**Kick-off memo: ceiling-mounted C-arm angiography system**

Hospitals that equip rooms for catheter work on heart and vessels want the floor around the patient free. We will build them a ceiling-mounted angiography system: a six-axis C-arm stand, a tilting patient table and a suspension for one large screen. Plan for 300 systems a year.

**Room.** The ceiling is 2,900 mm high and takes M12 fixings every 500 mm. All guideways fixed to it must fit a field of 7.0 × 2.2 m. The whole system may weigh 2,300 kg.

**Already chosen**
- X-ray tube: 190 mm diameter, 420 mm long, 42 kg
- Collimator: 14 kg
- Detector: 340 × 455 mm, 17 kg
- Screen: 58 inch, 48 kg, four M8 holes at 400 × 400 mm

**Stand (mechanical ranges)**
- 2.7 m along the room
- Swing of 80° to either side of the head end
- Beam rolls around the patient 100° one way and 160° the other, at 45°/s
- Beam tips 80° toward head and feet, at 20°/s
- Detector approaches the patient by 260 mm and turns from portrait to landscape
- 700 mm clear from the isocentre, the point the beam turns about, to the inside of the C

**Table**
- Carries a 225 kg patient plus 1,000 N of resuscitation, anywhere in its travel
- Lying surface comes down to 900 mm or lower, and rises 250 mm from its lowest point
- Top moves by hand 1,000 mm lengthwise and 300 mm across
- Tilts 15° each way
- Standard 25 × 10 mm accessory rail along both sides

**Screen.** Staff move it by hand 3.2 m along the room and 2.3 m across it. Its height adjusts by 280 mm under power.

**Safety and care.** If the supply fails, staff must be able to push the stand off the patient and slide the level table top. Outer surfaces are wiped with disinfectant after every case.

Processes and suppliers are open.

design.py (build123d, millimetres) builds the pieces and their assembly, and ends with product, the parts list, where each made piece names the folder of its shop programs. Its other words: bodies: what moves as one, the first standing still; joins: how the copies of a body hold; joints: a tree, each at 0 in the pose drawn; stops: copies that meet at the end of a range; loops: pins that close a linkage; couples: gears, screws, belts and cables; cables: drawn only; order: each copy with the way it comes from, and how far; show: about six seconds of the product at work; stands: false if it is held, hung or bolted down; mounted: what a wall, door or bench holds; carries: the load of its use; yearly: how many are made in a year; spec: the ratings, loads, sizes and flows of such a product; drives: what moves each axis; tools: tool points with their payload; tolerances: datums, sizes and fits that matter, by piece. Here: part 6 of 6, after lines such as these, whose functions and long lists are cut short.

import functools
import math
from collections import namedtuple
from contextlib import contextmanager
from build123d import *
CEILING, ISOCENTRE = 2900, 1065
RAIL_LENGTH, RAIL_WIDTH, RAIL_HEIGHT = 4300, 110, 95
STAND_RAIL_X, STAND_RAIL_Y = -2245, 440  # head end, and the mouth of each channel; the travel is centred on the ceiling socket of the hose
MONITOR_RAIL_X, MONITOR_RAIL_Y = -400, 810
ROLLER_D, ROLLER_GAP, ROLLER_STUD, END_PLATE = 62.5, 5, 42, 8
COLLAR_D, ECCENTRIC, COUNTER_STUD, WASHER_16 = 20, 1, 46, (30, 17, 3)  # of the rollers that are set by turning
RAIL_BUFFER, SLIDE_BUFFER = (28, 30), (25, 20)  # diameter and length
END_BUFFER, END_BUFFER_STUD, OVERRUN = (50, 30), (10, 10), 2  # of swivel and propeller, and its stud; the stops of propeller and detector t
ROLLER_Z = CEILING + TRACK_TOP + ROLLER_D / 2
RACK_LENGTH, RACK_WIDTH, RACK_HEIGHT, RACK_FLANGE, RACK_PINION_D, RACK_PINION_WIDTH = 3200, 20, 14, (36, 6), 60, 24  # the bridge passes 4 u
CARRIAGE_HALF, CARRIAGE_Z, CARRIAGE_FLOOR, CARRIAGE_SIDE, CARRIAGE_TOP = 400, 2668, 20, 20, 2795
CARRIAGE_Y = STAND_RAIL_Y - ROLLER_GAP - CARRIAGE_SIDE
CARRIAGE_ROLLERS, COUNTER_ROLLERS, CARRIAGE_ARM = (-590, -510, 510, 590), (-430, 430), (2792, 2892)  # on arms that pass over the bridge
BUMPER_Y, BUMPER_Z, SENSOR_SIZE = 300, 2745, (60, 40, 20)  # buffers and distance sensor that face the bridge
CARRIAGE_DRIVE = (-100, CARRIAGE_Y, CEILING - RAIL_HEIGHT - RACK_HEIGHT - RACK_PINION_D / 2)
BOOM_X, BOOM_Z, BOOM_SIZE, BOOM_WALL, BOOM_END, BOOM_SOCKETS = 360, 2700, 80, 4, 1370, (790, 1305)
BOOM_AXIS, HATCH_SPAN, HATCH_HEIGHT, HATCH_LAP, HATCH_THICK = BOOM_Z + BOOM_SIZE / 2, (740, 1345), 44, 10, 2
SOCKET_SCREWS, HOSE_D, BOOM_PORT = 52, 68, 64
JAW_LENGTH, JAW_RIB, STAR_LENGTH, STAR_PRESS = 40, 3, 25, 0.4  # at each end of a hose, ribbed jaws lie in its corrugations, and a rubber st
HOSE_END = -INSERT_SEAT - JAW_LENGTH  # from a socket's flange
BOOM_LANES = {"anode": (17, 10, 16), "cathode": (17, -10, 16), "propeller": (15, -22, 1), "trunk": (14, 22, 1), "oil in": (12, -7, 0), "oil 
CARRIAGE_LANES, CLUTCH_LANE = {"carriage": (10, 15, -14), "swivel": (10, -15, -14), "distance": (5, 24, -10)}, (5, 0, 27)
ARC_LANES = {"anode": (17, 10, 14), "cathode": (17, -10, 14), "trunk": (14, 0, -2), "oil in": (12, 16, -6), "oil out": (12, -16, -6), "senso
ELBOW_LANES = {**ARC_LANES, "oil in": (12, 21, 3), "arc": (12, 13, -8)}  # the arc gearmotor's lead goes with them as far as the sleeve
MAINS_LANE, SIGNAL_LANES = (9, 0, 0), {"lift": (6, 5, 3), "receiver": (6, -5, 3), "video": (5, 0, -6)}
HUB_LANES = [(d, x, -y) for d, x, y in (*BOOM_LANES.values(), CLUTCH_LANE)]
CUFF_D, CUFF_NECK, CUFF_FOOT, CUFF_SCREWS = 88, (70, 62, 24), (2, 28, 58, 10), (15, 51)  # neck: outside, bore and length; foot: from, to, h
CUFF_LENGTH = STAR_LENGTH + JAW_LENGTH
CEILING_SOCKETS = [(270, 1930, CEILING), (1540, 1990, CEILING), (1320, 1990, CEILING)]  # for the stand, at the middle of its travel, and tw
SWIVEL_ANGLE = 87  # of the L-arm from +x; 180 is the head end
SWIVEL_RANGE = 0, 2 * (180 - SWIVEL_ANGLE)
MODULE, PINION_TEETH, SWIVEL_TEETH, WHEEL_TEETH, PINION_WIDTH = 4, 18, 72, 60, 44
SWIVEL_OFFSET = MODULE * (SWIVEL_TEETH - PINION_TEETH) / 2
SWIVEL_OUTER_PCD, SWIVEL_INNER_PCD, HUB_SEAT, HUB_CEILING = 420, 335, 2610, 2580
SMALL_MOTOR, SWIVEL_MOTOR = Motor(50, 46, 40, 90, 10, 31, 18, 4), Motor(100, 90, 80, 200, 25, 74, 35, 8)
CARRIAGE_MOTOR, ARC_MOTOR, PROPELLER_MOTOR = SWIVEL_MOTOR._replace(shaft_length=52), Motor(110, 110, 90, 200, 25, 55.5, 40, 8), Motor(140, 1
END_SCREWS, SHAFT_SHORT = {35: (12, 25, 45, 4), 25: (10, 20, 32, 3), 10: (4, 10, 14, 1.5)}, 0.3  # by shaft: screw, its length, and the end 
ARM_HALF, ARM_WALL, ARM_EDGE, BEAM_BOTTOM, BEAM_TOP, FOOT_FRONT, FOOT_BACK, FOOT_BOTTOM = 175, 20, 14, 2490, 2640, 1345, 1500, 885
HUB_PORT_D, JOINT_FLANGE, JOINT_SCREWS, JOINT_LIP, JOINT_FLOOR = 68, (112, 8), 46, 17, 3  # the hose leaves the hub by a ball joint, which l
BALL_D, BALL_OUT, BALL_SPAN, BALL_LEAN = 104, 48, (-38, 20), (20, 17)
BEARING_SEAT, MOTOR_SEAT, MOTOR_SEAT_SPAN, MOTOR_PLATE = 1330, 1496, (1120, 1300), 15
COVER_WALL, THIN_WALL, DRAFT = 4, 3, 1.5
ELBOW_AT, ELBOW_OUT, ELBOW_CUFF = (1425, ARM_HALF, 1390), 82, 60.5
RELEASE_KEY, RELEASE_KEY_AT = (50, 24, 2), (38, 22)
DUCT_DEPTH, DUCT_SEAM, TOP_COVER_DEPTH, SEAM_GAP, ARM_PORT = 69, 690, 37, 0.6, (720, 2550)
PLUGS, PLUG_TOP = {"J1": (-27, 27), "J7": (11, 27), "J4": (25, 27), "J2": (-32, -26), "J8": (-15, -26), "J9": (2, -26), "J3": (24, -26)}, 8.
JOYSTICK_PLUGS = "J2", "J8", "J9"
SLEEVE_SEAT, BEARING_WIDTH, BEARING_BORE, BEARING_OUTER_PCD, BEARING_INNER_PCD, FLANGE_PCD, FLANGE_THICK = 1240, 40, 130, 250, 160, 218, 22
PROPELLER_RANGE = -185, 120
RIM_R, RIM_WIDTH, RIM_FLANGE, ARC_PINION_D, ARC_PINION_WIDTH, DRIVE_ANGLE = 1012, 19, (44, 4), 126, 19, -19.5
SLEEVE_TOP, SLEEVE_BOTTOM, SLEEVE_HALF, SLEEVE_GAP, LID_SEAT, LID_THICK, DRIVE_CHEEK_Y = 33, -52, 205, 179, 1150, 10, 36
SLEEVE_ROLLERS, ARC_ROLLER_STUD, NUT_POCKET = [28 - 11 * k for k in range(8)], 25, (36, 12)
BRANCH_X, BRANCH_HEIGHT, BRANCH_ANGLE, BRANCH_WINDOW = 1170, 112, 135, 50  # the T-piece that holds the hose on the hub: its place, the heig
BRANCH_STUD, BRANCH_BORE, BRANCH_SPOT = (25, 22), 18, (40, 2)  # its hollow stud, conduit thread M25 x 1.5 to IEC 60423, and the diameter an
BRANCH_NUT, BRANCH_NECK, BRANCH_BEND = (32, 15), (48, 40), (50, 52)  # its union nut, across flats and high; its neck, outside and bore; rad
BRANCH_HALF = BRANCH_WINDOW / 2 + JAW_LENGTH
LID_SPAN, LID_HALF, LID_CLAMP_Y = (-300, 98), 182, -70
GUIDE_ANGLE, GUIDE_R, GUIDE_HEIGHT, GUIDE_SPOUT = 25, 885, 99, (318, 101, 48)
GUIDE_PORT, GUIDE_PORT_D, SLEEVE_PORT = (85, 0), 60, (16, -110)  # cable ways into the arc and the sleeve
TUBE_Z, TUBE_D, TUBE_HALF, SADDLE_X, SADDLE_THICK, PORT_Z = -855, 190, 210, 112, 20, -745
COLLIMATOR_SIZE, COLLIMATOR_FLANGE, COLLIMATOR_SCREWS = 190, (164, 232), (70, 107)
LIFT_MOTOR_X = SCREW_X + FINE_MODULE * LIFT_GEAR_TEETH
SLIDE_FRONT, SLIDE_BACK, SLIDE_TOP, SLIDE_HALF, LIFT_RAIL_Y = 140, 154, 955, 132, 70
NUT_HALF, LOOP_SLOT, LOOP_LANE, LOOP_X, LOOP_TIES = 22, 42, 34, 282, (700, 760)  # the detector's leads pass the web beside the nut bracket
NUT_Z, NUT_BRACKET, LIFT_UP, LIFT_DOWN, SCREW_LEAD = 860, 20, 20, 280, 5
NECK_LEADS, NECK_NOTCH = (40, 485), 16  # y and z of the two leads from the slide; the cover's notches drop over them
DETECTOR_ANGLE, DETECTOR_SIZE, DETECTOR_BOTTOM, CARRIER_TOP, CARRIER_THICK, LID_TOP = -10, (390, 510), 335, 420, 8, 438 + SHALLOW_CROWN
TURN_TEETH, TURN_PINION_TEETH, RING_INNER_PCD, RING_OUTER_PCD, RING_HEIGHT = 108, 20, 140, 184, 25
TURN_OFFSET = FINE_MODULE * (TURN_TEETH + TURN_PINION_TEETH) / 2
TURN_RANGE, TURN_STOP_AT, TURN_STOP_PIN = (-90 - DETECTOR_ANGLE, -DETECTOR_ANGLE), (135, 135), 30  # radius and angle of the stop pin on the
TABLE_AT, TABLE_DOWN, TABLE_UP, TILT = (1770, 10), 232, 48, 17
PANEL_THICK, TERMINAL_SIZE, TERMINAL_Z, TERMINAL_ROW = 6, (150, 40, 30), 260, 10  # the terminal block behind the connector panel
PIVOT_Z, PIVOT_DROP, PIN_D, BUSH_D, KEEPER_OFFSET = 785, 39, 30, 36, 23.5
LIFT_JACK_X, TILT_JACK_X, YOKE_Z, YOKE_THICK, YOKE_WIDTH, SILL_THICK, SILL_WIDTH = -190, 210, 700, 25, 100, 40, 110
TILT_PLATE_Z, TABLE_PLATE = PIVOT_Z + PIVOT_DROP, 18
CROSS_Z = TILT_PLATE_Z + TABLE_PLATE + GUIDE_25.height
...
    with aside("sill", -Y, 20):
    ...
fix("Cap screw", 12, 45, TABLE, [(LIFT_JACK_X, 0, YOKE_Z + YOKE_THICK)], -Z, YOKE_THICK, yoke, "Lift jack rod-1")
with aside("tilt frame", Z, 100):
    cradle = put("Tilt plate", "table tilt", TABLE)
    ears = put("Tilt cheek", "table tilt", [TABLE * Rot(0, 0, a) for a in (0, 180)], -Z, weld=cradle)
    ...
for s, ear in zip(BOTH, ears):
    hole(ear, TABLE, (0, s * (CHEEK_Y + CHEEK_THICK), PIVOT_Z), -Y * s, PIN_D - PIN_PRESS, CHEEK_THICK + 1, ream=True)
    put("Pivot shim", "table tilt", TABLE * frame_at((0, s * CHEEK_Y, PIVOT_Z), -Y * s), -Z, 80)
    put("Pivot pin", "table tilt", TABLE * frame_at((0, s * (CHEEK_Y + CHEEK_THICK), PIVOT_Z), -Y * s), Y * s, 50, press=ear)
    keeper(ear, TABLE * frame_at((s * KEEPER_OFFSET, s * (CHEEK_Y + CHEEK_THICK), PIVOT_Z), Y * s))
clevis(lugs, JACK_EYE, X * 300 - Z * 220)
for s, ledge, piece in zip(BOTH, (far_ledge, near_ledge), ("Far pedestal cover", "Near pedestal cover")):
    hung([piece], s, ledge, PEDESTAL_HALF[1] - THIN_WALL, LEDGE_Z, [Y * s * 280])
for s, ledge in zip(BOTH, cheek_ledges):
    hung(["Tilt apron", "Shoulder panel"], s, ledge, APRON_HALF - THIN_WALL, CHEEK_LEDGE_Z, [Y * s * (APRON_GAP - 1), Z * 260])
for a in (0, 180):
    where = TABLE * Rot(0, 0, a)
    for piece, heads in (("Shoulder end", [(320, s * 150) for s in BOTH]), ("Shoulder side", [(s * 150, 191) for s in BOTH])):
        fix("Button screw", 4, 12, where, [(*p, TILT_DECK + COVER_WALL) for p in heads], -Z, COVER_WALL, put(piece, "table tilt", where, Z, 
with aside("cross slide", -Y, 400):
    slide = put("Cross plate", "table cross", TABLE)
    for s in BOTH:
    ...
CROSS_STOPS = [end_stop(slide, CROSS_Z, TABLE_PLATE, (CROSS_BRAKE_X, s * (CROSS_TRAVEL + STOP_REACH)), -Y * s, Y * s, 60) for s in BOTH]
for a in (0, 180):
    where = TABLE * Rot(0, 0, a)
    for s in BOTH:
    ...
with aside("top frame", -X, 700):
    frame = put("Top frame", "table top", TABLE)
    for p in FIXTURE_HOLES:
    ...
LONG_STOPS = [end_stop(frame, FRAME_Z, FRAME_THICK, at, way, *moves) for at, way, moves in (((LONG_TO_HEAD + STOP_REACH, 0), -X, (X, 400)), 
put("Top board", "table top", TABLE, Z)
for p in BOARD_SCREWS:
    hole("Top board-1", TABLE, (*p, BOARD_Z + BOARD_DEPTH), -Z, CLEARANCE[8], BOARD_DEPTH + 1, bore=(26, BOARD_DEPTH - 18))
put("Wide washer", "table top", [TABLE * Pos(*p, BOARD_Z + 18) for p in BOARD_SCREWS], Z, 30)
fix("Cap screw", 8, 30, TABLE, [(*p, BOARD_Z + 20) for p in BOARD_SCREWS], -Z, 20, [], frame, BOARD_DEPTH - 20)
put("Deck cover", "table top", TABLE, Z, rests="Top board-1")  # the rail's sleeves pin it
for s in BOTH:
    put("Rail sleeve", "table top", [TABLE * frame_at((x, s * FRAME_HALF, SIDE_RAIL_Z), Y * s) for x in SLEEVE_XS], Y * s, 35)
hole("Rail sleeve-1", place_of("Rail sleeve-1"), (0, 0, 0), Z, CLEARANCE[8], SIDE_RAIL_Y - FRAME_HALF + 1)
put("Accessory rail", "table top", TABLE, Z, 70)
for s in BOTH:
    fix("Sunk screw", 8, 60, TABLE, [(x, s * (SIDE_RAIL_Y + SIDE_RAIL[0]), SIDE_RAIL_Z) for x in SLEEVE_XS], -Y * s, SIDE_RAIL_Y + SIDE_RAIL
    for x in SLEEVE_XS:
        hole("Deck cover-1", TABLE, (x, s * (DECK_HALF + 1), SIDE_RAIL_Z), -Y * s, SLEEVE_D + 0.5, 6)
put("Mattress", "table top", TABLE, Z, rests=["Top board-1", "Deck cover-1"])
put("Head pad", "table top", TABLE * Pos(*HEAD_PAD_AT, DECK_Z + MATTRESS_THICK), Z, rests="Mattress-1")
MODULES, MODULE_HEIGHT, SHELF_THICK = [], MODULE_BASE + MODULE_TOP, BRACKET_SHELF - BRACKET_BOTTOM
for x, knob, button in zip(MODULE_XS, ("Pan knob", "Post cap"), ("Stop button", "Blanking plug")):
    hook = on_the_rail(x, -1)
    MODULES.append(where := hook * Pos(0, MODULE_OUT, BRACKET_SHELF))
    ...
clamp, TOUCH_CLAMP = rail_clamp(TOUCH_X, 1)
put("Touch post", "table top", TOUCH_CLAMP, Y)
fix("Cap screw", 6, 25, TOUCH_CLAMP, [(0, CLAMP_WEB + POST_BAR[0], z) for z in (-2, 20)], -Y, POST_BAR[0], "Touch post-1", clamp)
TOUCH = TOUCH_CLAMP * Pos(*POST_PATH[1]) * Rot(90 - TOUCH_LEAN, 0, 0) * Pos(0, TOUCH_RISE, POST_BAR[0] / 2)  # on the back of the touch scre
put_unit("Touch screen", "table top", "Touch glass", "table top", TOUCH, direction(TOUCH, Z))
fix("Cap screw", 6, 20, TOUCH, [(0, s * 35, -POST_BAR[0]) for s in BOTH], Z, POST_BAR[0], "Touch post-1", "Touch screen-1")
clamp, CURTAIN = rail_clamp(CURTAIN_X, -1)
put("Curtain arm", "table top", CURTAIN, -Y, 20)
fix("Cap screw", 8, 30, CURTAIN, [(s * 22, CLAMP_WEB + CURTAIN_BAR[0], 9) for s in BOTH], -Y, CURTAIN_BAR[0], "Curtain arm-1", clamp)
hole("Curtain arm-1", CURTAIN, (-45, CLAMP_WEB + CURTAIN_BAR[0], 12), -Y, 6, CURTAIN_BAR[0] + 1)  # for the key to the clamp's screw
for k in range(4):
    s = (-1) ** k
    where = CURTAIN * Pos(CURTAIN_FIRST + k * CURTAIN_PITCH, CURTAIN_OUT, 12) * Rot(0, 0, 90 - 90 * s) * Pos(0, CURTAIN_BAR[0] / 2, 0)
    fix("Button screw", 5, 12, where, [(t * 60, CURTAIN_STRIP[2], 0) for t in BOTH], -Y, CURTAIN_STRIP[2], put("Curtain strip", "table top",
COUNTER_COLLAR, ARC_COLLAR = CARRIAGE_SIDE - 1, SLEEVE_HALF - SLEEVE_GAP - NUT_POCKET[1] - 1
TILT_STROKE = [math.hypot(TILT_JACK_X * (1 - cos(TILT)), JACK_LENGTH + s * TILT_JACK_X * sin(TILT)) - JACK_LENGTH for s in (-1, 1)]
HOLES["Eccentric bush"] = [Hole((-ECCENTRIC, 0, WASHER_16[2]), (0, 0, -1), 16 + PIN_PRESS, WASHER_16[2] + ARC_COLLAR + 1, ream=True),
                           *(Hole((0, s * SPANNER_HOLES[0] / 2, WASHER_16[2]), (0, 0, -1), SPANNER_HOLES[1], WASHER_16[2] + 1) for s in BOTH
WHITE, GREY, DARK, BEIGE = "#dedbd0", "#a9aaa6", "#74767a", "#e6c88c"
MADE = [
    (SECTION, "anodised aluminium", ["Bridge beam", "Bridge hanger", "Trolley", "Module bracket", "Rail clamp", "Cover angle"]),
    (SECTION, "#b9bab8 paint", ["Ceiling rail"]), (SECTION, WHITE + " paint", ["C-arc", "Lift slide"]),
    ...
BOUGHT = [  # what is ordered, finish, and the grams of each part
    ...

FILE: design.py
    (f"flanged ball joint for corrugated hose 68, 30 degrees each way: ribbed jaws in the ball, and a rubber star for {len(HUB_LANES)} leads", GREY + " plastic", {"Hose joint": 380, "Hose ball": 240}),
    ("spacer sleeve 8.4 x 16 x 12", "zinc steel", {"Guide foot": 14}),
    ("cable gland M10 for 4 to 6 mm", "black plastic", {"Cord grip": 4}), ("laser distance sensor 24 V, 5 m", "black plastic", {"Distance sensor": 90}), ("self-adhesive membrane key 50 x 24, 24 V", GREY + " plastic", {"Release key": 3}),
    ("absolute magnetic read head 24 V, CAN", "black plastic", {"Slide encoder": 45}), ("self-adhesive coded magnetic tape 10 x 400", "black rubber", {"Cross tape": 22}), ("self-adhesive coded magnetic tape 10 x 1250", "black rubber", {"Long tape": 70}),
    ("X-ray foot switch, 3 dead-man pedals, 24 V, IPX8", GREY + " paint", {"Foot switch": 3500}), ("lead vinyl shield flap 195 x 785 x 3, 0.5 mm Pb", "#9c9d98 rubber", {"Curtain strip": 1100}),
    ("radiolucent table top 2900 x 480 x 36, carbon fibre on foam, 1.4 mm Al, 325 kg, with potted inserts", "#2b2b2d plastic", {"Top board": 14000}),  # from a maker of such tops, who has the autoclave
    ("polyurethane buffer 50 x 30, M10, 90 Shore A", "black rubber", {"End buffer": 110}),
    ("rubber buffer 28 x 30, M8", "black rubber", {"Buffer": 30}), ("rubber buffer 25 x 20, M8", "black rubber", {"Slide buffer": 18}), ("rubber washer 4.5 x 12 x 5", "black rubber", {"Rubber pad": 1}),
    ("servo worm gearmotor 48 V 400 W, 30:1, with brake, encoder and a clutch 24 V 1 A that opens without current (carriage)", "black paint", {"Carriage gearmotor": 6200, "Carriage gearmotor shaft": 560}),
    ("servo worm gearmotor 48 V 400 W, 80:1, with brake, encoder and a clutch 24 V 1 A that opens without current (swivel)", "black paint", {"Swivel gearmotor": 6200, "Swivel gearmotor shaft": 560}),
    ("servo bevel gearmotor 48 V 1500 W, 100:1, with brake and encoder (propeller)", "black paint", {"Propeller gearmotor": 22000, "Propeller gearmotor shaft": 1900}),
    ("servo bevel gearmotor 48 V 750 W, 40:1, with brake and encoder (arc)", "black paint", {"Arc gearmotor": 9000, "Arc gearmotor shaft": 620}),
    ("servo worm gearmotor 48 V 40 W, 60:1, with encoder", "black paint", {"Turn gearmotor": 850, "Turn gearmotor shaft": 45}),
    ("servo motor 48 V 200 W, 60 frame, with brake and encoder", "black paint", {"Lift servo": 1500, "Lift servo shaft": 45}),
    ("four-point slewing bearing 460 x 281 x 60, 72 internal teeth of module 4", "steel", {"Swivel outer ring": 19500, "Swivel inner ring": 18500}),
    ("crossed roller bearing 280 x 130 x 40", "steel", {"Propeller outer ring": 8900, "Propeller inner ring": 5000}),
    ("four-point slewing bearing 220 x 120 x 25, 108 teeth of module 2", "steel", {"Turn outer ring": 2480, "Turn inner ring": 1400}),
    ("four-point slewing bearing 206 x 120 x 25, preloaded", "steel", {"Monitor outer ring": 2000, "Monitor inner ring": 1400}),
    ("X-ray tube assembly 125 kV 100 kW, rotating anode, oil cooled", "grey paint", {"X-ray tube": 42000}), ("motorised collimator 24 V with filters, dose meter and collision sensor", "black paint", {"Collimator": 14000}),
    ("flat X-ray detector 30 x 38 cm, 24 V, with grid and collision sensor", "#d8d8d4 plastic", {"Flat detector": 17000}),
    ("ball screw 16 x 5 with flange nut and fixed bearing unit", "steel", {"Screw bearing": 550, "Ball screw": 690, "Ball nut": 260}),
    *((f"shaft end washer {d} x {thickness}, M{screw}", "zinc steel", {f"End washer M{screw}": round(0.0055 * d * d * thickness)}) for screw, _, d, thickness in END_SCREWS.values()),
    *((f"rubber grommet for a hole of {d} in a wall of {wall}, bore {bore}", "black rubber", {name: 1 + round(0.0008 * d * d * wall)}) for name, (d, wall, bore) in GROMMETS.items()),
    ("washer DIN 9021 M8", "zinc steel", {"Wide washer": 6}), ("flanged bronze bush 30 x 36 x 17, flange 46 x 2, with graphite, 100 MPa", "bronze", {"Pivot bush": 52}),
    ("shim rings DIN 988 30 x 42, a pack of 0.5 to 3.5, picked to the gap", "steel", {"Pivot shim": 10}),
    ("runner block, size 20", "steel", {"Runner block 20": 320}), ("runner block, size 25", "steel", {"Runner block 25": 520}), ("roller runner block, size 35, static 130 kN", "steel", {"Runner block 35": 1600}),
    ("profile rail 20 x 490", "steel", {"Lift rail": 1100}), ("roller profile rail 35 x 530", "steel", {"Column rail": 3300}), ("profile rail 25 x 520", "steel", {"Cross rail": 1700}), ("profile rail 25 x 1720", "steel", {"Long rail": 5500}),
    ("linear actuator, lifting column 48 V 2500 N, stroke 320, self-locking, with encoder and a load switch that stops it on an obstacle", "anodised aluminium", {"Lifting column": 8000, "Column ram": 7500}),
    ("electric cylinder 48 V 12 kN, stroke 280, with brake, encoder and safety nut", "grey paint", {"Lift jack": 17000, "Lift jack rod": 4000}),
    ("electric cylinder 48 V 1000 W 60 kN, static 150 kN, stroke 123, with brake, encoder and safety nut", "grey paint", {"Tilt jack": 17000, "Tilt jack rod": 3200}),
    ("electromagnetic holding brake 24 V 8 W, 80 x 36, 2000 N, with a floating pole shoe, free without current", "zinc steel", {"Slide brake": 1250}),
    ("electric rail clamp 24 V, size 25, 1200 N, stays as it is without current", "black paint", {"Rail lock": 850}), ("foam grip tube 40 x 30 x 660", BEIGE + " foam", {"Loop grip": 60}),
    ("medical monitor 58 inch 230 V 300 W, VESA 400", "#101114 plastic", {"Screen": 48000}), ("infrared remote receiver 24 V", WHITE + " plastic", {"Remote receiver": 350}),
    ("keyed circular panel socket M23, power 28 A and signal poles", "nickel", {"Panel socket": 60}), ("terminal block 24 V 20 A, two rows of 28 spring clamps, with bridges", "#8f8d88 plastic", {"Terminal block": 190}),
    ("paddle joystick, 2 axes, 3.3 V, with enable contact, keyed 22 mm barrel, IP67", BEIGE + " plastic", {"Joystick": 35}), ("self-adhesive membrane keypad 136 x 54, 8 keys, 3.3 V, IP67", "#c9c8c2 plastic", {"Keypad": 12}),
    ("palm knob with brake release switch, 3.3 V, on a hollow steel stud M16, IP67", WHITE + " plastic", {"Pan knob": 130}), ("screw plug M16, head 36", WHITE + " plastic", {"Post cap": 8}),
    ("emergency stop button, keyed 22 mm barrel, 2 NC, 24 V 4 A, IP67", "#c0281e plastic", {"Stop button": 40}), ("keyed blanking plug 22 mm, IP67", WHITE + " plastic", {"Blanking plug": 6}),
    ("collar nut M22 x 1", "black plastic", {"Panel nut": 2}), ("sealing washer 26 x 34 x 1, EPDM", "black rubber", {"Panel seal": 0.5}), ("closed-cell EPDM sponge cord 2 x 2, joined to a ring of 780", "black foam", {"Module seal": 1}),
    ("knurled thumb screw DIN 464 M6 x 20", "stainless steel", {"Thumb screw": 29}),
    ("touch screen module 12 inch 24 V 20 W", WHITE + " plastic", {"Touch screen": 1900}), ("touch screen module 12 inch 24 V 20 W", "#16305e plastic", {"Touch glass": 180})]
STUDS = {**dict.fromkeys(("Rail roller", "Sprung roller", "Drag pad"), (16, ROLLER_STUD)), "Counter roller": (16, COUNTER_STUD, COUNTER_COLLAR), "Arc roller": (16, ARC_ROLLER_STUD, ARC_COLLAR),  # thread, its end, and where it starts
         "Buffer": (8, END_PLATE), "Slide buffer": (8, END_PLATE), "End buffer": END_BUFFER_STUD, "Cord grip": GLAND_STUD, "Hose branch": BRANCH_STUD, "Thumb screw": THUMB_SCREW,
         **dict.fromkeys(("Joystick", "Stop button", "Blanking plug"), (22, PANEL_BODY, COVER_WALL)), **dict.fromkeys(("Pan knob", "Post cap"), (*KNOB_STUD, COVER_WALL)),
         **{name: sizes[2:] for name, sizes in CLIPS.items()}, **{name: (4, SPACER_STUD) for name in SPACERS}}

def threads(piece):
    found = [{"male": False, "d": h.tap, "pitch": PITCH[h.tap], "from": list(h.at), "to": listed(Vector(h.at) + Vector(h.way) * h.thread)} for h in HOLES.get(piece, []) if h.tap]
    if piece in STUDS:
        d, end, start = (*STUDS[piece], 0)[:3]
        found.append({"male": True, "d": d, "pitch": PITCH[d], "from": [0, 0, -start], "to": [0, 0, -end]})
    if piece == "Panel nut":
        found.append({"male": False, "d": 22, "pitch": PITCH[22], "from": [0, 0, 0], "to": [0, 0, -5]})
    if piece in SPACERS:
        found.append({"male": False, "d": 4, "pitch": PITCH[4], "from": [0, 0, SPACERS[piece]], "to": [0, 0, max(0.5, SPACERS[piece] - 11)]})
    return {"threads": found} if found else {}


PIECES = {
    **{name: {"folder": name.lower().replace(" ", "_").replace("-", "_"), "material": material, "finish": finish, **threads(name)} for material, finish, names in MADE for name in names},
    **{name: {"bought": order, "finish": finish, "grams": grams, **threads(name)} for order, finish, parts in BOUGHT for name, grams in parts.items()},
    **{name: {"bought": f"hexagon spacer M4 x {length}, male and female", "finish": "zinc steel", "grams": round(0.32 * length, 1), **threads(name)} for name, length in SPACERS.items()},
    **{name: {"bought": f"{STANDARD[kind]} M{d}x{length}"} for name, (kind, d, length) in SCREWS.items()},
    **{name: {"bought": f"ISO2338 {d}x{length}"} for name, (d, length) in DOWELS.items()},
    "Stop pin": {"bought": "ISO2338 10x40"}, "Turn stop pin": {"bought": f"ISO2338 {STOP_PIN_D}x{TURN_STOP_PIN}"}, "Lock nut": {"bought": "ISO7040 M16"}, "Thin nut": {"bought": "ISO4035 M16"}, "Stud washer": {"bought": "ISO7089 M16"}, "Thread insert": {"bought": "INSERT M4x8"}}
for name, material in {"Loop grip": "foam", "Module seal": "foam", **dict.fromkeys(("Panel seal", "Buffer", "Slide buffer", "End buffer", "Rubber pad", "Drag pad", "Curtain strip", *GROMMETS), "rubber")}.items():
    PIECES[name]["material"] = material


# ================================================================ how it moves
def nearest(piece, at): return f"{piece}-{min(range(len(PLACES[piece])), key=lambda k: (PLACES[piece][k].position - Vector(*at)).length) + 1}"
def joint(name, kind, on, at, axis, span=None, **more): return {"name": name, "type": kind, "on": on, "moves": more.pop("moves", name), "at": listed(Vector(*at)), "axis": listed(axis), **({"range": list(span)} if span else {}), **more}
def rotor(name, on, where): return joint(name, "hinge", on, where.position, direction(where, Z))
def stop(name, at, *between): return {"joint": name, "at": at, "between": list(between)}
def drive(name, case, shaft, rated, peak, speed): return {"joint": name, "by": [case + "-1", shaft + "-1"], "rated": rated, "peak": peak, "speed": speed, "brake": True}


RUN_OUT = RAIL_BUFFER[1] + ROLLER_D / 2
CARRIAGE_RANGE = STAND_RAIL_X + RUN_OUT + CARRIAGE_ROLLERS[-1], STAND_RAIL_X + RAIL_LENGTH - RUN_OUT - CARRIAGE_ROLLERS[-1]
BRIDGE_RANGE = MONITOR_RAIL_X + RUN_OUT + HANGER_ROLLER - MONITOR_AT[0], MONITOR_RAIL_X + RAIL_LENGTH - RUN_OUT - HANGER_ROLLER - MONITOR_AT[0]
TROLLEY_RANGE = BRIDGE_SPAN[0] + RUN_OUT + TROLLEY_ROLLER - MONITOR_AT[1], BRIDGE_SPAN[1] - RUN_OUT - TROLLEY_ROLLER - MONITOR_AT[1]
MONITOR_SWING = 180 - 2 * math.degrees(math.asin(STOP_PIN_D / 2 / SWIVEL_STOP_R))
MONITOR_RANGE = -MONITOR_SWING - MONITOR_ANGLE, MONITOR_SWING - MONITOR_ANGLE
CENTRE, PIVOT, PARKED = (0, 0, ISOCENTRE), (*TABLE_AT, PIVOT_Z), CARRIAGE_RANGE[0]
# The controller's collision model knows the stand's six axes and the table's four from their encoders, and the bridge from the carriage's distance sensor; the sensors of detector and collimator stop what it misses.
# From lift, tilt and the top's place it keeps the top's tip FOOT_ROOM off the floor, with TOP_SAG more for the heaviest patient.
# The screen is put in place by hand and by eye. "after" names the pose in which a range is free.
FOOT_ROOM, TOP_SAG = 120, 50
TILT_LIFT = math.ceil(FOOT_ROOM + TOP_SAG + (LONG_TO_HEAD - TOP_BOARD_OUTLINE[0][0]) * sin(TILT) - (BOARD_Z - PIVOT_Z) * cos(TILT) - PIVOT_Z)  # the lowest lift for full tilt with the top at its head stop
JOINTS = [
    joint("carriage", "slide", "room", (0, 0, ROLLER_Z), X, CARRIAGE_RANGE, after={"bridge": BRIDGE_RANGE[1], "swivel": 90 - SWIVEL_ANGLE, "arc": -90, "detector lift": LIFT_UP, "table lift": -TABLE_DOWN, "table cross": 60}),  # past the pedestal only with the arc over the table
    joint("swivel", "hinge", "carriage", (0, 0, HUB_SEAT + 30), Z, SWIVEL_RANGE, moves="L-arm"),
    joint("hose ball", "ball", "L-arm", HOSE_BALL.position, direction(HOSE_BALL, Z), slack=True),  # it follows the hose
    joint("propeller", "hinge", "L-arm", point(ISO, (BEARING_SEAT - BEARING_WIDTH / 2, 0, 0)), -AHEAD, PROPELLER_RANGE, moves="sleeve"),
    joint("arc", "hinge", "sleeve", CENTRE, ACROSS, (-90, 90), after={"carriage": PARKED}),
    joint("detector lift", "slide", "arc", point(ISO, (SLIDE_BACK, 0, 600)), Z, (-LIFT_DOWN, LIFT_UP)),
    joint("detector turn", "hinge", "detector lift", point(ISO, (0, 0, CARRIER_TOP)), Z, TURN_RANGE, moves="detector"),
    rotor("carriage rotor", "carriage", place_of("Carriage gearmotor-1")), rotor("swivel rotor", "carriage", SWIVEL_DRIVE), rotor("propeller rotor", "L-arm", PROPELLER_DRIVE), rotor("arc rotor", "sleeve", ARC_DRIVE),
    rotor("lift screw", "arc", SCREW * Pos(0, 0, SHELF_TOP)), rotor("lift rotor", "arc", LIFT_DRIVE), rotor("turn rotor", "detector lift", TURN_DRIVE),
    joint("table lift", "slide", "room", (*TABLE_AT, 450), Z, (-TABLE_DOWN, TABLE_UP)),
    joint("table tilt", "hinge", "table lift", PIVOT, Y, (-TILT, TILT), after={"carriage": PARKED, "table lift": TILT_LIFT}),
    joint("tilt jack", "hinge", "table lift", JACK_FOOT.position, Y, (-3, 3)), joint("tilt rod", "slide", "tilt jack", JACK_EYE.position, Z, (math.floor(TILT_STROKE[0]), math.ceil(TILT_STROKE[1]))),
    joint("table cross", "slide", "table tilt", (*TABLE_AT, CROSS_Z), Y, (-CROSS_TRAVEL, CROSS_TRAVEL), holds_by=[CROSS_BRAKE, "Cross plate-1"], after={"carriage": PARKED}),
    joint("table top", "slide", "table cross", (*TABLE_AT, FRAME_Z), X, (-LONG_TO_HEAD, LONG_TO_FOOT), holds_by=[LONG_BRAKE, "Top frame-1"]),
    joint("bridge", "slide", "room", (MONITOR_AT[0], 0, ROLLER_Z), X, BRIDGE_RANGE, holds_by=[BRIDGE_DRAGS[0], SIDE_TRACKS[2]], after={"carriage": PARKED}),
    joint("trolley", "slide", "bridge", (*MONITOR_AT, TROLLEY_ROLLER_Z), Y, TROLLEY_RANGE, holds_by=[TROLLEY_DRAGS[0], BRIDGE_TRACKS[1]], after={"table lift": -TABLE_DOWN}),
    joint("monitor swivel", "hinge", "trolley", (*MONITOR_AT, TROLLEY_Z), Z, MONITOR_RANGE),  # the drag of its preloaded ring keeps it where it is put
    joint("monitor lift", "slide", "monitor swivel", (*MONITOR_AT, COLUMN_BOTTOM), Z, (-MONITOR_DROP, MONITOR_UP), moves="monitor")]
STOPS = [
    *(stop("carriage", at, nearest("Rail roller", (s * CARRIAGE_ROLLERS[-1], STAND_RAIL_Y, ROLLER_Z)), nearest("Buffer", (at + s * (CARRIAGE_ROLLERS[-1] + RUN_OUT), STAND_RAIL_Y, ROLLER_Z))) for s, at in zip((-1, 1), CARRIAGE_RANGE)),
    *(stop("swivel", at, "L-arm-1", buffer) for at, buffer in zip(SWIVEL_RANGE, SWIVEL_BUFFERS)),
    *(stop("bridge", at, nearest("Rail roller", (MONITOR_AT[0] + s * HANGER_ROLLER, HANGER_Y, ROLLER_Z)), nearest("Buffer", (MONITOR_AT[0] + at + s * 300, HANGER_Y, ROLLER_Z))) for s, at in zip((-1, 1), BRIDGE_RANGE)),
    *(stop("trolley", at, nearest("Rail roller", point(TROLLEY, (BRIDGE_MOUTH, s * TROLLEY_ROLLER, TROLLEY_ROLLER_Z))), nearest("Buffer", point(TROLLEY, (BRIDGE_MOUTH, at + s * 160, TROLLEY_ROLLER_Z)))) for s, at in zip((-1, 1), TROLLEY_RANGE)),
    *(stop("monitor swivel", at, SWIVEL_PIN, "Stop pin-1") for at in MONITOR_RANGE), *(stop("monitor lift", at, "Column ram-1", "Lifting column-1") for at in (-MONITOR_DROP, MONITOR_UP)),
    *(stop("detector lift", at, "Nut bracket-1", "Head web-1") for at in (-LIFT_DOWN, LIFT_UP)), *(stop("table lift", at, "Lift jack rod-1", "Lift jack-1") for at in (-TABLE_DOWN, TABLE_UP)),
    *(stop("table tilt", at, "Tilt jack rod-1", "Tilt jack-1") for at in (-TILT, TILT)),
    *(stop("table cross", at, buffer, CROSS_BRAKE) for at, buffer in zip((-CROSS_TRAVEL, CROSS_TRAVEL), CROSS_STOPS)), *(stop("table top", at, buffer, LONG_BRAKE) for at, buffer in zip((-LONG_TO_HEAD, LONG_TO_FOOT), LONG_STOPS))]
COUPLES = [
    {"follows": "carriage rotor", "drive": "carriage", "ratio": 360 / (math.pi * RACK_PINION_D), "between": ["Rack pinion-1", "Rack-1"], "unit": True},
    {"follows": "swivel rotor", "drive": "swivel", "ratio": SWIVEL_TEETH / PINION_TEETH, "between": ["Swivel pinion-1", "Swivel inner ring-1"]},
    {"follows": "propeller rotor", "drive": "propeller", "ratio": -WHEEL_TEETH / PINION_TEETH, "between": ["Propeller pinion-1", "Propeller wheel-1"]},
    {"follows": "arc rotor", "drive": "arc", "ratio": -2 * RIM_R / ARC_PINION_D, "between": ["Arc pinion-1", "Gear rim-1"], "unit": True},  # and on over the other two segments
    {"follows": "lift screw", "drive": "detector lift", "ratio": -360 / SCREW_LEAD, "between": ["Ball screw-1", "Ball nut-1"], "unit": True},
    {"follows": "lift rotor", "drive": "lift screw", "ratio": -1, "between": ["Lift gear-2", "Lift gear-1"]},
    {"follows": "turn rotor", "drive": "detector turn", "ratio": -TURN_TEETH / TURN_PINION_TEETH, "between": ["Turn pinion-1", "Turn outer ring-1"]}]
DRIVES = [
    drive("carriage", "Carriage gearmotor", "Carriage gearmotor shaft", 800, 1600, 150), drive("swivel", "Swivel gearmotor", "Swivel gearmotor shaft", 210, 420, 12),
    drive("propeller", "Propeller gearmotor", "Propeller gearmotor shaft", 1360, 2000, 54), drive("arc", "Arc gearmotor", "Arc gearmotor shaft", 1300, 2600, 25),
    drive("detector lift", "Lift servo", "Lift servo shaft", 680, 1400, 100), drive("detector turn", "Turn gearmotor", "Turn gearmotor shaft", 20, 40, 45),
    drive("table lift", "Lift jack", "Lift jack rod", 12000, 16000, 30), drive("table tilt", "Tilt jack", "Tilt jack rod", 12000, 15000, 2), drive("monitor lift", "Lifting column", "Column ram", 2500, 3000, 20)]


def cable(d, finish, *runs):
    """A run is a body, a frame and points in it; the cable passes each point on the circle through it and its neighbours."""
    points = [(body, point(frame, p)) for body, frame, *row in runs for p in row]
    legs = [b - a for (_, a), (_, b) in zip(points, points[1:])]
    headings = [(a / a.length ** 2 + b / b.length ** 2).normalized() for a, b in zip([legs[0], *legs], [*legs, legs[-1]])]
    return {"d": d, "finish": finish, "through": [[body, listed(p), listed(heading)] for (body, p), heading in zip(points, headings)]}


def along_arc(start, end, r, y): return [tuple(on_arc(r, a, y)) for a in spaced(start, end, 2 + int(abs(end - start) / 15))]
def down_the_leg(y): return [(140, y, 2545), (400, y, 2560), (800, y, 2560), (965, y, 2470), (1020, y, 2220), (1220, y, 1830), (1405, y, 1470)]
def in_module(plug, above=0): return PLUGS[plug][0], PLUGS[plug][1] + MODULE_BOARD_Y, COVER_WALL + 8 + PLUG_TOP + above
def below_lid(at, *drops): return [(*at, MODULE_HEIGHT - drop) for drop in drops]
def wire(d, where, plug, *start): return cable(d, LEAD, ("table top", where, *start, in_module(plug, 11), in_module(plug)))
def outside_socket(name): return [(PANEL_X + x, *SOCKET_AT[name]) for x in (90, 16)]
def inside_socket(name): return [(PANEL_X - x, *SOCKET_AT[name]) for x in (20, 35)]
def down_the_cord(k, *start): return ("table top", MODULES[k], *start, (math.copysign(22, start[-1][0]), 42, 31), *((*CORD_AT, z) for z in (16, 4, -32, -70))), ("room", TABLE, *CORD_SLACK[k], *outside_socket(("first module", "second module")[k]))
def at_the_terminals(y, row): return [(PANEL_X - PANEL_THICK - TERMINAL_SIZE[2] - x, y, TERMINAL_Z + row * TERMINAL_ROW) for x in (0, 15)]
def up_the_pedestal(y): return ("room", TABLE, *at_the_terminals(y - 20, 1), (318, y, TERMINAL_Z + 45)), ("table lift", TABLE, (300, y + 10, 420), (220, y, 620), (100, y, 730), (35, y, 790))
def to_the_stand_board(plug, dx, dz): return ("L-arm", ARM, (670 + dx, -110, ARM_PORT[1] + dz), *((ARM_PORT[0] + dx, -ARM_HALF - y, ARM_PORT[1] + dz) for y in (-ARM_WALL - 10, -ARM_WALL / 2, 10)), (695 + dx, -215, 2570 + dz), (640, -215, 2578 + dz)), \
    ("L-arm", STAND_BOARD, (PLUGS[plug][0] + 30, PLUGS[plug][1], 30), (*PLUGS[plug], 18), (*PLUGS[plug], PLUG_TOP))
def from_the_yoke_port(s, lane, *rest): return cable(lane[0], LEAD, ("monitor", SCREEN, *((s * YOKE_PORT_X + lane[1], YOKE_SECTION[0] / 2 + y, YOKE_AXIS + lane[2]) for y in (HOSE_END, 15, 0, -15)), *rest))
def bend_points(r): return [polar(r, a) for a in (0, 45, 90)]
def into_the_elbow(lane): return [(-lane[2], lane[1], z) for z in (-ARM_WALL - 5, 0)] + [(50 - a, lane[1], ELBOW_OUT - 50 + b) for a, b in bend_points(50 + lane[2])] + [(ELBOW_CUFF + x, lane[1], ELBOW_OUT + lane[2]) for x in (0, 8, STAR_LENGTH)]
def down_the_guide_port(u, v): return [(GUIDE_PORT[0] + 55 - b, u, GUIDE_SPOUT[2] - 55 + a) for a, b in bend_points(55 + v)] + [(GUIDE_PORT[0] - v, u, -28)]
def down_the_branch(): return [(-BRANCH_HALF, 0, sum(BRANCH_BEND)), *((b - BRANCH_BEND[0], 0, BRANCH_BEND[1] + a) for a, b in bend_points(BRANCH_BEND[0])), *((0, 0, z) for z in (BRANCH_NUT[1] + STAR_LENGTH, BRANCH_NUT[1], -BRANCH_STUD[1], -50))]
def from_the_breakout(u, v): return "arc", GUIDE, BREAKOUT, *down_the_guide_port(u, v)


def into_the_hub(lane):
    """From the hose's end in the ball, through the joint's star."""
    start = point(HUB_SOCKET.inverse() * HOSE_BALL, (-lane[2], -lane[1], BALL_SPAN[0] + JAW_LENGTH))
    return "L-arm", HUB_SOCKET, tuple(start), *((-lane[2], -lane[1], z) for z in (-JOINT_FLOOR, 4, STAR_LENGTH, 55))


def to_the_elbow(name, y):
    """From the hub down the L-arm's leg, and through the elbow's star."""
    lane = ELBOW_LANES[name]
    return into_the_hub(BOOM_LANES[name]), ("L-arm", ARM, *down_the_leg(y)[:-1], (1370, y + 10, 1520), (ELBOW_AT[0] - lane[1] - 8, 90, ELBOW_AT[2] + lane[2] + 22)), ("L-arm", ELBOW, *into_the_elbow(lane))


def out_of_the_cuff(lane):
    (x, y, z), (_, u, v), r = GUIDE_SPOUT, lane, 65
    return "arc", GUIDE, *((x - u, y + dy, z + v) for dy in (STAR_LENGTH, 0)), *((x - r + a, y - CUFF_NECK[2] - b, z + v) for a, b in bend_points(r - u))


def through_the_port(y, way, dx, dz):
    """Up through a socket's star and the port of the boom, and round into its lane, which runs toward way; dz is outward in the bend."""
    r = BOOM_SIZE / 2 + 10
    return [*((BOOM_X + dx, y - way * dz, BOOM_Z - z) for z in (HOSE_END, 15)), *((BOOM_X + dx, y + way * (r - a), BOOM_Z + b) for a, b in bend_points(r + dz)), (BOOM_X + dx, y + way * 110, BOOM_Z + r + dz)]


def into_the_carriage(dx, dz): return [(BOOM_X + dx, CARRIAGE_Y + y, BOOM_AXIS + dz) for y in (110, 40, 10, -15)]


def to_the_cross_slide(lane, x, y):
    """Up the pedestal, and in a slack loop for the cross slide to the tie at x, y."""
    loop = (10, lane - 15, 825), (-15, lane - 15, 846), (-55, lane - 5, 851), (-150, lane - 4, 851), (-190, lane - 8, 852), (-222 + y, 38, 858)
    return *up_the_pedestal(lane), ("table tilt", TABLE, *loop), ("table cross", TABLE, *((at, y, TIE_Z) for at in (-185, x - 8, x, x + 8)))


def up_the_cross_way(s): return (-100, SLIDE_TIES[1][1], TIE_Z), (-66, SLIDE_TIES[1][1] + s * 14, TIE_Z), (-52, s * 48, TIE_Z + 4), (CROSS_WAY_AT[0], s * CROSS_WAY_AT[1], CROSS_Z + TABLE_PLATE / 2)


def monitor_hose(s):
    """Three slack loops behind the screen, between the holders: for its swivel and lift, for the trolley, and for the bridge."""
    row = lambda *points: [(s * x, y, z) for x, y, z in points]
    trolley, bridge = (*TROLLEY_HOLDER, TROLLEY_Z - CLIPS["Hose holder"][1]), (BRIDGE_HOLDER[0], BRIDGE_SPAN[1] + END_PLATE + CLIPS["Hose holder"][1] - MONITOR_AT[1], BRIDGE_TOP + BRIDGE_HOLDER[1])
    x, y = CEILING_SOCKETS[1][0] - MONITOR_AT[0], CEILING_SOCKETS[1][1] - MONITOR_AT[1]
    return cable(HOSE_D, HOSE, ("monitor", SCREEN, *row((YOKE_PORT_X, YOKE_SECTION[0] / 2 + HOSE_END, YOKE_AXIS), (YOKE_PORT_X, 150, YOKE_AXIS), (YOKE_PORT_X, 190, YOKE_AXIS), (YOKE_PORT_X, 300, 2050), (165, 300, 1900))),
                 ("trolley", TROLLEY, *row((250, 250, 1800), (290, 160, 1950), (240, 110, 2250), (185, 55, 2440), trolley, (70, 240, 2420), (60, 280, 2000), (70, 290, 1350))),
                 ("bridge", TROLLEY, *row((80, 390, 1200), (45, bridge[1], 1350), (35, bridge[1], 2300), (35, bridge[1], 2630), bridge, (235, bridge[1], 2630), (235, 510, 2100))),
                 ("room", TROLLEY, *row((215, 530, 1720), (170, 630, 1590), (120, y, 1750), (x, y, 2300), (x, y, CEILING - HOSE_END))))


# Supplies come from the cabinets, which hold the fuses, drivers and tube cooler and are left out: through the ceiling sockets for stand and monitor, through the panel sockets for the table.
#   Drives, 48 V 120 A, cut by two contactors in series, one on each channel of the stop button; each of the nine motors has a driver in the cabinet and a hybrid cable (power, brake, absolute encoder):
#     carriage and swivel gearmotors (20 A peak each): first hose, boom;  propeller gearmotor (55 A): both hoses, L-arm;  arc gearmotor (38 A): on through the third hose's first loop, and by its branch into the sleeve;
#     lift servo (10 A) and turn gearmotor (3 A): third hose, cable guide, arc;  lift jack (18 A) and tilt jack (28 A): their own panel sockets;
#     the monitor's lifting column (3 A): a monitor hose and the yoke. It runs only while its key is held, and its load switch stops it when the screen or its guard loop meets something.
#   Control, 24 V 16 A from a battery-backed supply, with the CAN bus and the stop loops; it feeds none of the drives:
#     the stand's node board (collision sensors on J7, the handles' keys on J3), the distance sensor, collimator (3 A), flat detector (4 A, with its fibre), remote receiver;
#     the clutches of carriage and swivel (1 A each), from J4 of the stand's node, back through the second hose and the boom. A key on a handle breaks their current; they are then open, as they are
#     if the supply or the node fails, and the stand can be pushed off the patient without the drives;
#     from the cabinet's panel socket to the terminal block behind the panel, and from there by one socket each: the modules' node boards (joysticks, keypad, pan knob), the touch screen (1 A),
#     the foot switch (X-rays only while a pedal is down), and the stop button, whose two loops run in the first module's cord and cross no board;
#     from the terminal block up the pedestal: the slides' two encoders, the rail locks (2 A, shut before the table tilts) and the slide brakes (0.33 A each, from J4 of the pan knob's node, down its cord;
#     without current the level top floats).
#   High voltage, 125 kV 0.8 A, from the generator: two cables to the X-ray tube.   Stator, from the generator's starter: one lead that turns the tube's anode, with a pair for the housing's thermal switch, which stops the X-rays.
#   Oil: two hoses from the cooler to the tube and back.
#   The screen has its mains, 230 V 2 A, through one of the monitor's hoses, and its video fibre through the other.
#   Each motor's, the tube's and the screen's cable has an earth core to the frame that carries it.   Inside the hoses no leads are drawn but the arc gearmotor's in the third
#   One board serves the stand and both modules; the headers that a place doesn't need stay empty, and only the stand's, at the end of the bus, has its terminator's jumper set.
HOSE, LEAD, CORD = "#8f8d88 plastic", "black rubber", "#e4dfcf plastic"
CORD_SLACK = ([(120, -410, 620), (300, -410, 310), (610, -340, 410), (850, -260, 400), (1000, -170, 180), (900, -80, 15), (680, -52, 50)],
              [(435, -410, 610), (590, -390, 480), (850, -320, 430), (1080, -200, 230), (1050, -60, 15), (800, 0, 15), (620, 0, 80)])
TIE_Z = CROSS_Z - CLIPS["Cable tie mount"][1]
BREAKOUT = 205, 10, 44  # in the cable guide, where the trunk parts into its leads
CARRIAGE_LEADS = {"carriage": (28, (5.5, 2), [(300, 322, 2740), (245, 313, 2742), (190, 365, 2755), (150, 375, 2755)]), "swivel": (-28, (-5.5, 2), [(300, 278, 2740), (245, 247, 2742), (200, 120, 2738), (180, 15, 2733), (142, 0, 2733)]),
                  "distance": (0, (0, 9), [(360, 300, 2752), (345, 60, BUMPER_Z), (375, 0, BUMPER_Z), (CARRIAGE_HALF, 0, BUMPER_Z)])}  # its lane under the boom's roof, its place in the grommet, and its way on
CARRIAGE_CLUTCH = CARRIAGE_DRIVE[0], CARRIAGE_Y - CARRIAGE_MOTOR.height
PROPELLER_LOOP = ("L-arm", ELBOW, (ELBOW_CUFF + 110, 0, ELBOW_OUT)), ("L-arm", ARM, (1465, 285, 1040), (1615, 330, 815), (1545, 345, 570), (1310, 295, 545)), ("sleeve", ARM, (1225, 260, 650), (1245, 235, 975))
CABLES = [
    cable(HOSE_D, HOSE, ("room", ROOM, (*CEILING_SOCKETS[0][:2], CEILING - HOSE_END), (*CEILING_SOCKETS[0][:2], 2700), (280, 1900, 2150)), ("carriage", ROOM, (325, 1620, 1820), (BOOM_X + 5, 1340, 2100), (BOOM_X, BOOM_SOCKETS[1], 2500), (BOOM_X, BOOM_SOCKETS[1], BOOM_Z - HOSE_END))),
    cable(HOSE_D, HOSE, ("carriage", ROOM, *((BOOM_X, BOOM_SOCKETS[0], z) for z in (BOOM_Z - HOSE_END, 2620, 2540)), (365, 740, 2415), (425, 460, 2280), (490, 320, 2220)),  # 1420 between the mouths; at the far end of the swivel it needs 1385
          ("L-arm", ROOM, (530, 40, 2235), (480, -60, 2420)), ("hose ball", HOSE_BALL, *((0, 0, BALL_SPAN[0] + z) for z in (-30, 0, JAW_LENGTH)))),

    cable(HOSE_D, HOSE, ("L-arm", ELBOW, *((ELBOW_CUFF + x, 0, ELBOW_OUT) for x in (STAR_LENGTH, CUFF_LENGTH))), *PROPELLER_LOOP,  # one loop for the propeller, and past the branch one for the arc
          ("sleeve", BRANCH, *((x, 0, BRANCH_HEIGHT) for x in spaced(-BRANCH_HALF, BRANCH_HALF, 5))),
          ("sleeve", ARM, (1045, 260, 1150), (925, 335, 1075), (935, 370, 900), (1050, 345, 630), (950, 335, 450), (810, 330, 450)), ("arc", ARM, (705, 330, 615), (835, 320, 990)),
          ("arc", GUIDE, *((GUIDE_SPOUT[0], GUIDE_SPOUT[1] + y, GUIDE_SPOUT[2]) for y in (110, CUFF_LENGTH, STAR_LENGTH)))),
    cable(48, HOSE, ("sleeve", ISO, tuple(on_arc(1110, *SLEEVE_PORT)), tuple(on_arc(1165, *SLEEVE_PORT)), (1240, -200, 200), (1270, -225, 0), (1265, -170, -170), (1200, -30, -215), tuple(on_arc(1165, -12, 0)))),
    *(monitor_hose(s) for s in BOTH),
    *(cable(d, LEAD, ("carriage", ROOM, *through_the_port(BOOM_SOCKETS[1], -1, dx, dz), *through_the_port(BOOM_SOCKETS[0], 1, dx, dz)[::-1])) for d, dx, dz in BOOM_LANES.values()),
    *(cable(CARRIAGE_LANES[name][0], LEAD, ("carriage", ROOM, *through_the_port(BOOM_SOCKETS[1], -1, *CARRIAGE_LANES[name][1:]), *((BOOM_X + x, y, BOOM_AXIS + 29) for y in (950, 900, 700, 650)), *into_the_carriage(*spot), *end))
      for name, (x, spot, end) in CARRIAGE_LEADS.items()),
    cable(7, LEAD, into_the_hub(BOOM_LANES["node"]), ("L-arm", ARM, *down_the_leg(-110)[:2]), *to_the_stand_board("J1", 0, 5)),
    cable(5, LEAD, into_the_hub(CLUTCH_LANE), ("L-arm", ARM, *down_the_leg(-88)[:2]), *to_the_stand_board("J4", 5, -2)),  # the clutches' pair: hub, boom, carriage gearmotor, swivel gearmotor
    cable(5, LEAD, ("carriage", ROOM, *through_the_port(BOOM_SOCKETS[0], -1, CLUTCH_LANE[1], -CLUTCH_LANE[2]), *into_the_carriage(0, -8), (310, 240, 2724), (245, 215, 2724), (0, 230, 2735), *((CARRIAGE_CLUTCH[0] + 15, CARRIAGE_CLUTCH[1] - y, 2750) for y in (30, 0)))),
    cable(5, LEAD, ("carriage", ROOM, *((CARRIAGE_CLUTCH[0], CARRIAGE_CLUTCH[1] - y, 2750) for y in (0, 30)), *((-SWIVEL_OFFSET, SWIVEL_MOTOR.box / 2 + y, 2735) for y in (30, 0)))),
    cable(5, LEAD, ("L-arm", ELBOW, *into_the_elbow(ELBOW_LANES["sensors"])[::-1]), ("L-arm", ARM, (ELBOW_AT[0], 110, ELBOW_AT[2] - 10), (1380, -60, 1500), *down_the_leg(-95)[-2:1:-1]), *to_the_stand_board("J7", -5, -2)),
    *(cable(3, LEAD, ("L-arm", key, (0, 0, RELEASE_KEY[2])), ("L-arm", ARM, *((KEY_PORT[0], s * (ARM_HALF + y), KEY_PORT[1]) for y in (10, 0, -ARM_WALL, -32)), (1395, s * 130, 1290), *down_the_leg(s * 125)[:1:-1]), *to_the_stand_board("J3", 2 * s, -7))
      for s, key in zip(BOTH, RELEASE_KEYS)),
    cable(15, LEAD, into_the_hub(BOOM_LANES["propeller"]), ("L-arm", ARM, *down_the_leg(-70), (1410, -110, 1300), (1420, -135, 1200), (1450, -138, 1140), (1470, -125, 1125), (1505, -115, 1090), (1560, -95, 1000), (1578, -60, 920), (1578, -10, 925), (1578, 0, 961))),
    cable(ELBOW_LANES["arc"][0], LEAD, *to_the_elbow("arc", -40), *PROPELLER_LOOP, ("sleeve", BRANCH, *down_the_branch()), ("sleeve", ISO, (1130, -15, -25), (1090, -60, -120)),  # the arc gearmotor's lead flexes only inside the hose
          ("sleeve", DRIVE, *((LID_SEAT - CLIPS["Lead clamp"][1], LID_CLAMP_Y, t) for t in (100, 0, -100)), (1090, -40, -230), (1075, 40, -262), (1073, 85, -262))),
    *(cable(ELBOW_LANES[name][0], LEAD, *to_the_elbow(name, y)) for name, y in (("oil in", -20), ("oil out", -4), ("trunk", 13), ("anode", 33), ("cathode", 54), ("stator", -54))),
    *(cable(lane[0], LEAD, (*out_of_the_cuff(lane), *down_the_guide_port(*lane[1:])), ("arc", ISO, *along_arc(15, -56, 950, y), (420, y, -860), (300, y, -865), (TUBE_HALF, y, TUBE_Z)))
      for name, y in (("anode", 55), ("cathode", -55), ("oil in", -8), ("oil out", -28), ("stator", -40)) for lane in [ARC_LANES[name]]),
    *(cable(ARC_LANES[name][0], LEAD, (*out_of_the_cuff(ARC_LANES[name]), BREAKOUT)) for name in ("trunk", "sensors")),
    cable(8, LEAD, from_the_breakout(5, 0), ("arc", ISO, *along_arc(19, -56, 950, 20), (380, 20, -835), (250, 20, -775), (190, 20, -745), (140, 20, -700), (COLLIMATOR_SIZE / 2, 20, -680))),
    cable(8, LEAD, from_the_breakout(-5, 0), ("arc", ISO, *along_arc(31, 62, 950, 20), (370, 20, 800), (LIFT_MOTOR_X, 5, 720), (LIFT_MOTOR_X, 0, SHELF_TOP + 135))),
    *(cable(d, LEAD, from_the_breakout(0, v), ("arc", ISO, *along_arc(31 - 4 * min(s, 0), 62, 955, s * 80), (330, s * 85, 850), (LOOP_X, s * 93, LOOP_TIES[1] + 35), (LOOP_X, s * 93, LOOP_TIES[1] - 35), (255, s * 65, 670)),  # a loop that rolls with the lift
            ("detector lift", ISO, (228, s * 40, 820), (225, s * LOOP_LANE, 858), (204, s * LOOP_LANE, NUT_Z + NUT_BRACKET / 2), (174, s * LOOP_LANE, 860), (166, s * LOOP_LANE, 820), (166, s * LOOP_LANE, LOOP_TIES[0]), (172, s * 40, 560), (176, s * 40, 505),
             *((x, s * NECK_LEADS[0], NECK_LEADS[1]) for x in (SLIDE_BACK + 2, SLIDE_FRONT + 5, 120)), *near), *far)
      for d, v, s, near, far in ((6, -19, 1, [(30, 20, 482), (-TURN_OFFSET + 115, 0, 482)], []), (9, -10, -1, [(50, -30, 485), (15, -15, 455)], [("detector", ISO, (10, -10, 430), (10, -10, CARRIER_BOTTOM))]))),
    cable(10, LEAD, ("room", TABLE, *inside_socket("lift"), (335, -100, 58), (300, -185, 53), *((x, -212, 53) for x in (215, 185, -115, -145)), (-260, -170, 75), (-290, -80, 170), (-285, -40, 200))),
    cable(10, LEAD, ("room", TABLE, *inside_socket("tilt"), (335, -30, 90), (330, -100, 130), (320, -130, 230)), ("table lift", TABLE, (310, -130, 420), (250, -110, 540), (150, -85, 565), (TILT_JACK_X - 90, -40, 560))),
    *(cable(7, LEAD, ("room", TABLE, *inside_socket(name), (x, y, SOCKET_AT[name][1] + 28), (x, y, TERMINAL_Z - TERMINAL_ROW - 28), *at_the_terminals(y, -1)[::-1]))
      for name, x, y in (("cabinet", 318, 62), ("touch screen", 322, 40), ("second module", 322, 5), ("foot switch", 320, -20), ("first module", 322, -52))),
    cable(5, LEAD, *up_the_pedestal(60), ("table tilt", TABLE, (15, 55, 830), (25, 48, 856), (50, 42, 860), (CROSS_BRAKE_X - BRAKE_D / 2 * cos(45), BRAKE_D / 2 * sin(45), 860))),
    cable(5, LEAD, *up_the_pedestal(68), ("table tilt", TABLE, (12, 45, 830), (14, 20, 856), (CROSS_ENCODER_X - ENCODER[1] / 2, 10, 858))),
    cable(5, LEAD, *to_the_cross_slide(84, *SLIDE_TIES[0]), ("table cross", TABLE, (-84, -22, 866), (-74, -47, 870), (-50, -59, 888), (-28, -60, 908), (-10, -55, 914), (0, -BRAKE_D / 2, 914))),
    cable(7, LEAD, *to_the_cross_slide(76, *SLIDE_TIES[1]), ("table cross", TABLE, *up_the_cross_way(1), *((LONG_ENCODER_AT[0], y, 901) for y in (94, 115, LONG_ENCODER_AT[1] - ENCODER[1] / 2)))),
    *(cable(5, LEAD, ("table cross", TABLE, *up_the_cross_way(s), *((CROSS_WAY_AT[0] + share * (x - CROSS_WAY_AT[0]), s * y, z) for share, y, z in ((0.3, 86, 903), (0.7, 102, 910), (1, LONG_RAIL_Y - RAIL_LOCK.width / 2, 911)))))
      for x in RAIL_LOCK_XS for s in BOTH),
    *(cable(d, CORD, *down_the_cord(k, in_module(plug), in_module(plug, 14))) for d, k, plug in ((CORD_D, 0, "J1"), (CORD_D, 1, "J1"), (3, 0, "J4"))),  # the brakes' pair and the stop loops lie inside the first cord
    *(cable(3, CORD, *down_the_cord(0, *below_lid((STOP_BUTTON_AT[0] + 4 * s, STOP_BUTTON_AT[1]), PANEL_BODY, PANEL_BODY + 7), (-62 + 4 * s, -5, 32))) for s in BOTH),  # a pair for each of the stop button's contacts
    cable(7, CORD, ("table top", TOUCH, (110, -TOUCH_SIZE[1] / 2, 15), (115, -150, 10)), ("table top", TABLE, (-80, 340, 900), (150, 380, 640)), ("room", TABLE, (450, 400, 330), (800, 330, 120), (950, 200, 15), (800, 70, 15), (620, 52, 80), *outside_socket("touch screen"))),
    cable(7, LEAD, ("room", TABLE, *((FOOT_SWITCH_AT[0], FOOT_SWITCH_AT[1] + FOOT_SWITCH[1] / 2 + y, 10) for y in (0, 60)), (820, -200, 5), (720, -60, 20), (600, -25, 70), *outside_socket("foot switch"))),
    *(wire(3, where, plug, *below_lid(at, PANEL_BODY, PANEL_BODY + 7)) for where in MODULES for at, plug in zip(JOYSTICKS, JOYSTICK_PLUGS)), *(wire(2, where, "J3", *below_lid(KEYPAD_AT, 0, 12)) for where in MODULES),
    wire(3, MODULES[0], "J7", *below_lid(PAN_KNOB_AT, KNOB_STUD[1] - 4, KNOB_STUD[1]), *((PAN_KNOB_AT[0] - x, PAN_KNOB_AT[1], POST_PORT[1]) for x in (7, 20))),
    *(from_the_yoke_port(-1, SIGNAL_LANES[name], ((end[0] - YOKE_PORT_X) / 2, 10, YOKE_AXIS - 10), (*end, YOKE_TOP - 25), (*end, YOKE_TOP)) for name, end in (("lift", (0, 0)), ("receiver", RECEIVER_AT))),
    *(from_the_yoke_port(s, lane, *((s * YOKE_PORT_X, 20, z) for z in (YOKE_AXIS - 28, 2070, 2000)), (s * 135, 10, 1900), (s * 135, SCREEN_BACK, 1860)) for s, lane in ((1, MAINS_LANE), (-1, SIGNAL_LANES["video"])))]

product = {
    "name": "Ceiling-mounted C-arm angiography system",
    "yearly": 300,
    "pieces": PIECES, "bodies": BODIES, "joins": JOINS, "joints": JOINTS, "stops": STOPS, "couples": COUPLES, "drives": DRIVES, "cables": CABLES, "order": STEPS[0],
    "loops": [{"between": ["tilt rod", "table tilt"], "at": listed(JACK_EYE.position), "axis": listed(Y)}],
    "tools": [{"on": "Flat detector-1", "at": [0, 0, ISOCENTRE + DETECTOR_BOTTOM], "payload_kg": 0}, {"on": "Top board-1", "at": [TABLE_AT[0] + (MATTRESS_OUTLINE[0][0] + MATTRESS_OUTLINE[2][0]) / 2, TABLE_AT[1], DECK_Z], "payload_kg": 225}],
    "tolerances": {"together": [["Motor plate", "L-arm"], ["Propeller shaft", "Sleeve"], ["Drive lid", "Sleeve"]]},  # their pairs of dowel holes are reamed through both pieces
    "carries": [{"on": ["Top board-1"], "newtons": 3200}],  # the patient, and 1000 N of resuscitation
    "stands": False, "mounted": [*RAILS, *CEILING_ENTRIES, "Floor plate-1"],  # the ceiling's bolts and the floor's anchors belong to the building
    "spec": {"grams": 1950000, "volts": 48},
    "show": [{"move": {"swivel": 180 - SWIVEL_ANGLE}, "seconds": 1.5}, {"move": {"table top": 700, "table lift": -60, "table cross": -30, "detector lift": -70, "detector turn": -35}, "seconds": 1},
             {"move": {"propeller": -45}, "seconds": 1}, {"move": {"propeller": -15, "arc": 30}, "seconds": 1}, {"move": {"propeller": 0, "arc": 0, "detector lift": 0, "carriage": -500}, "seconds": 1},
             {"move": {"table tilt": -8, "monitor swivel": -20, "monitor lift": -100}, "seconds": 1}]}
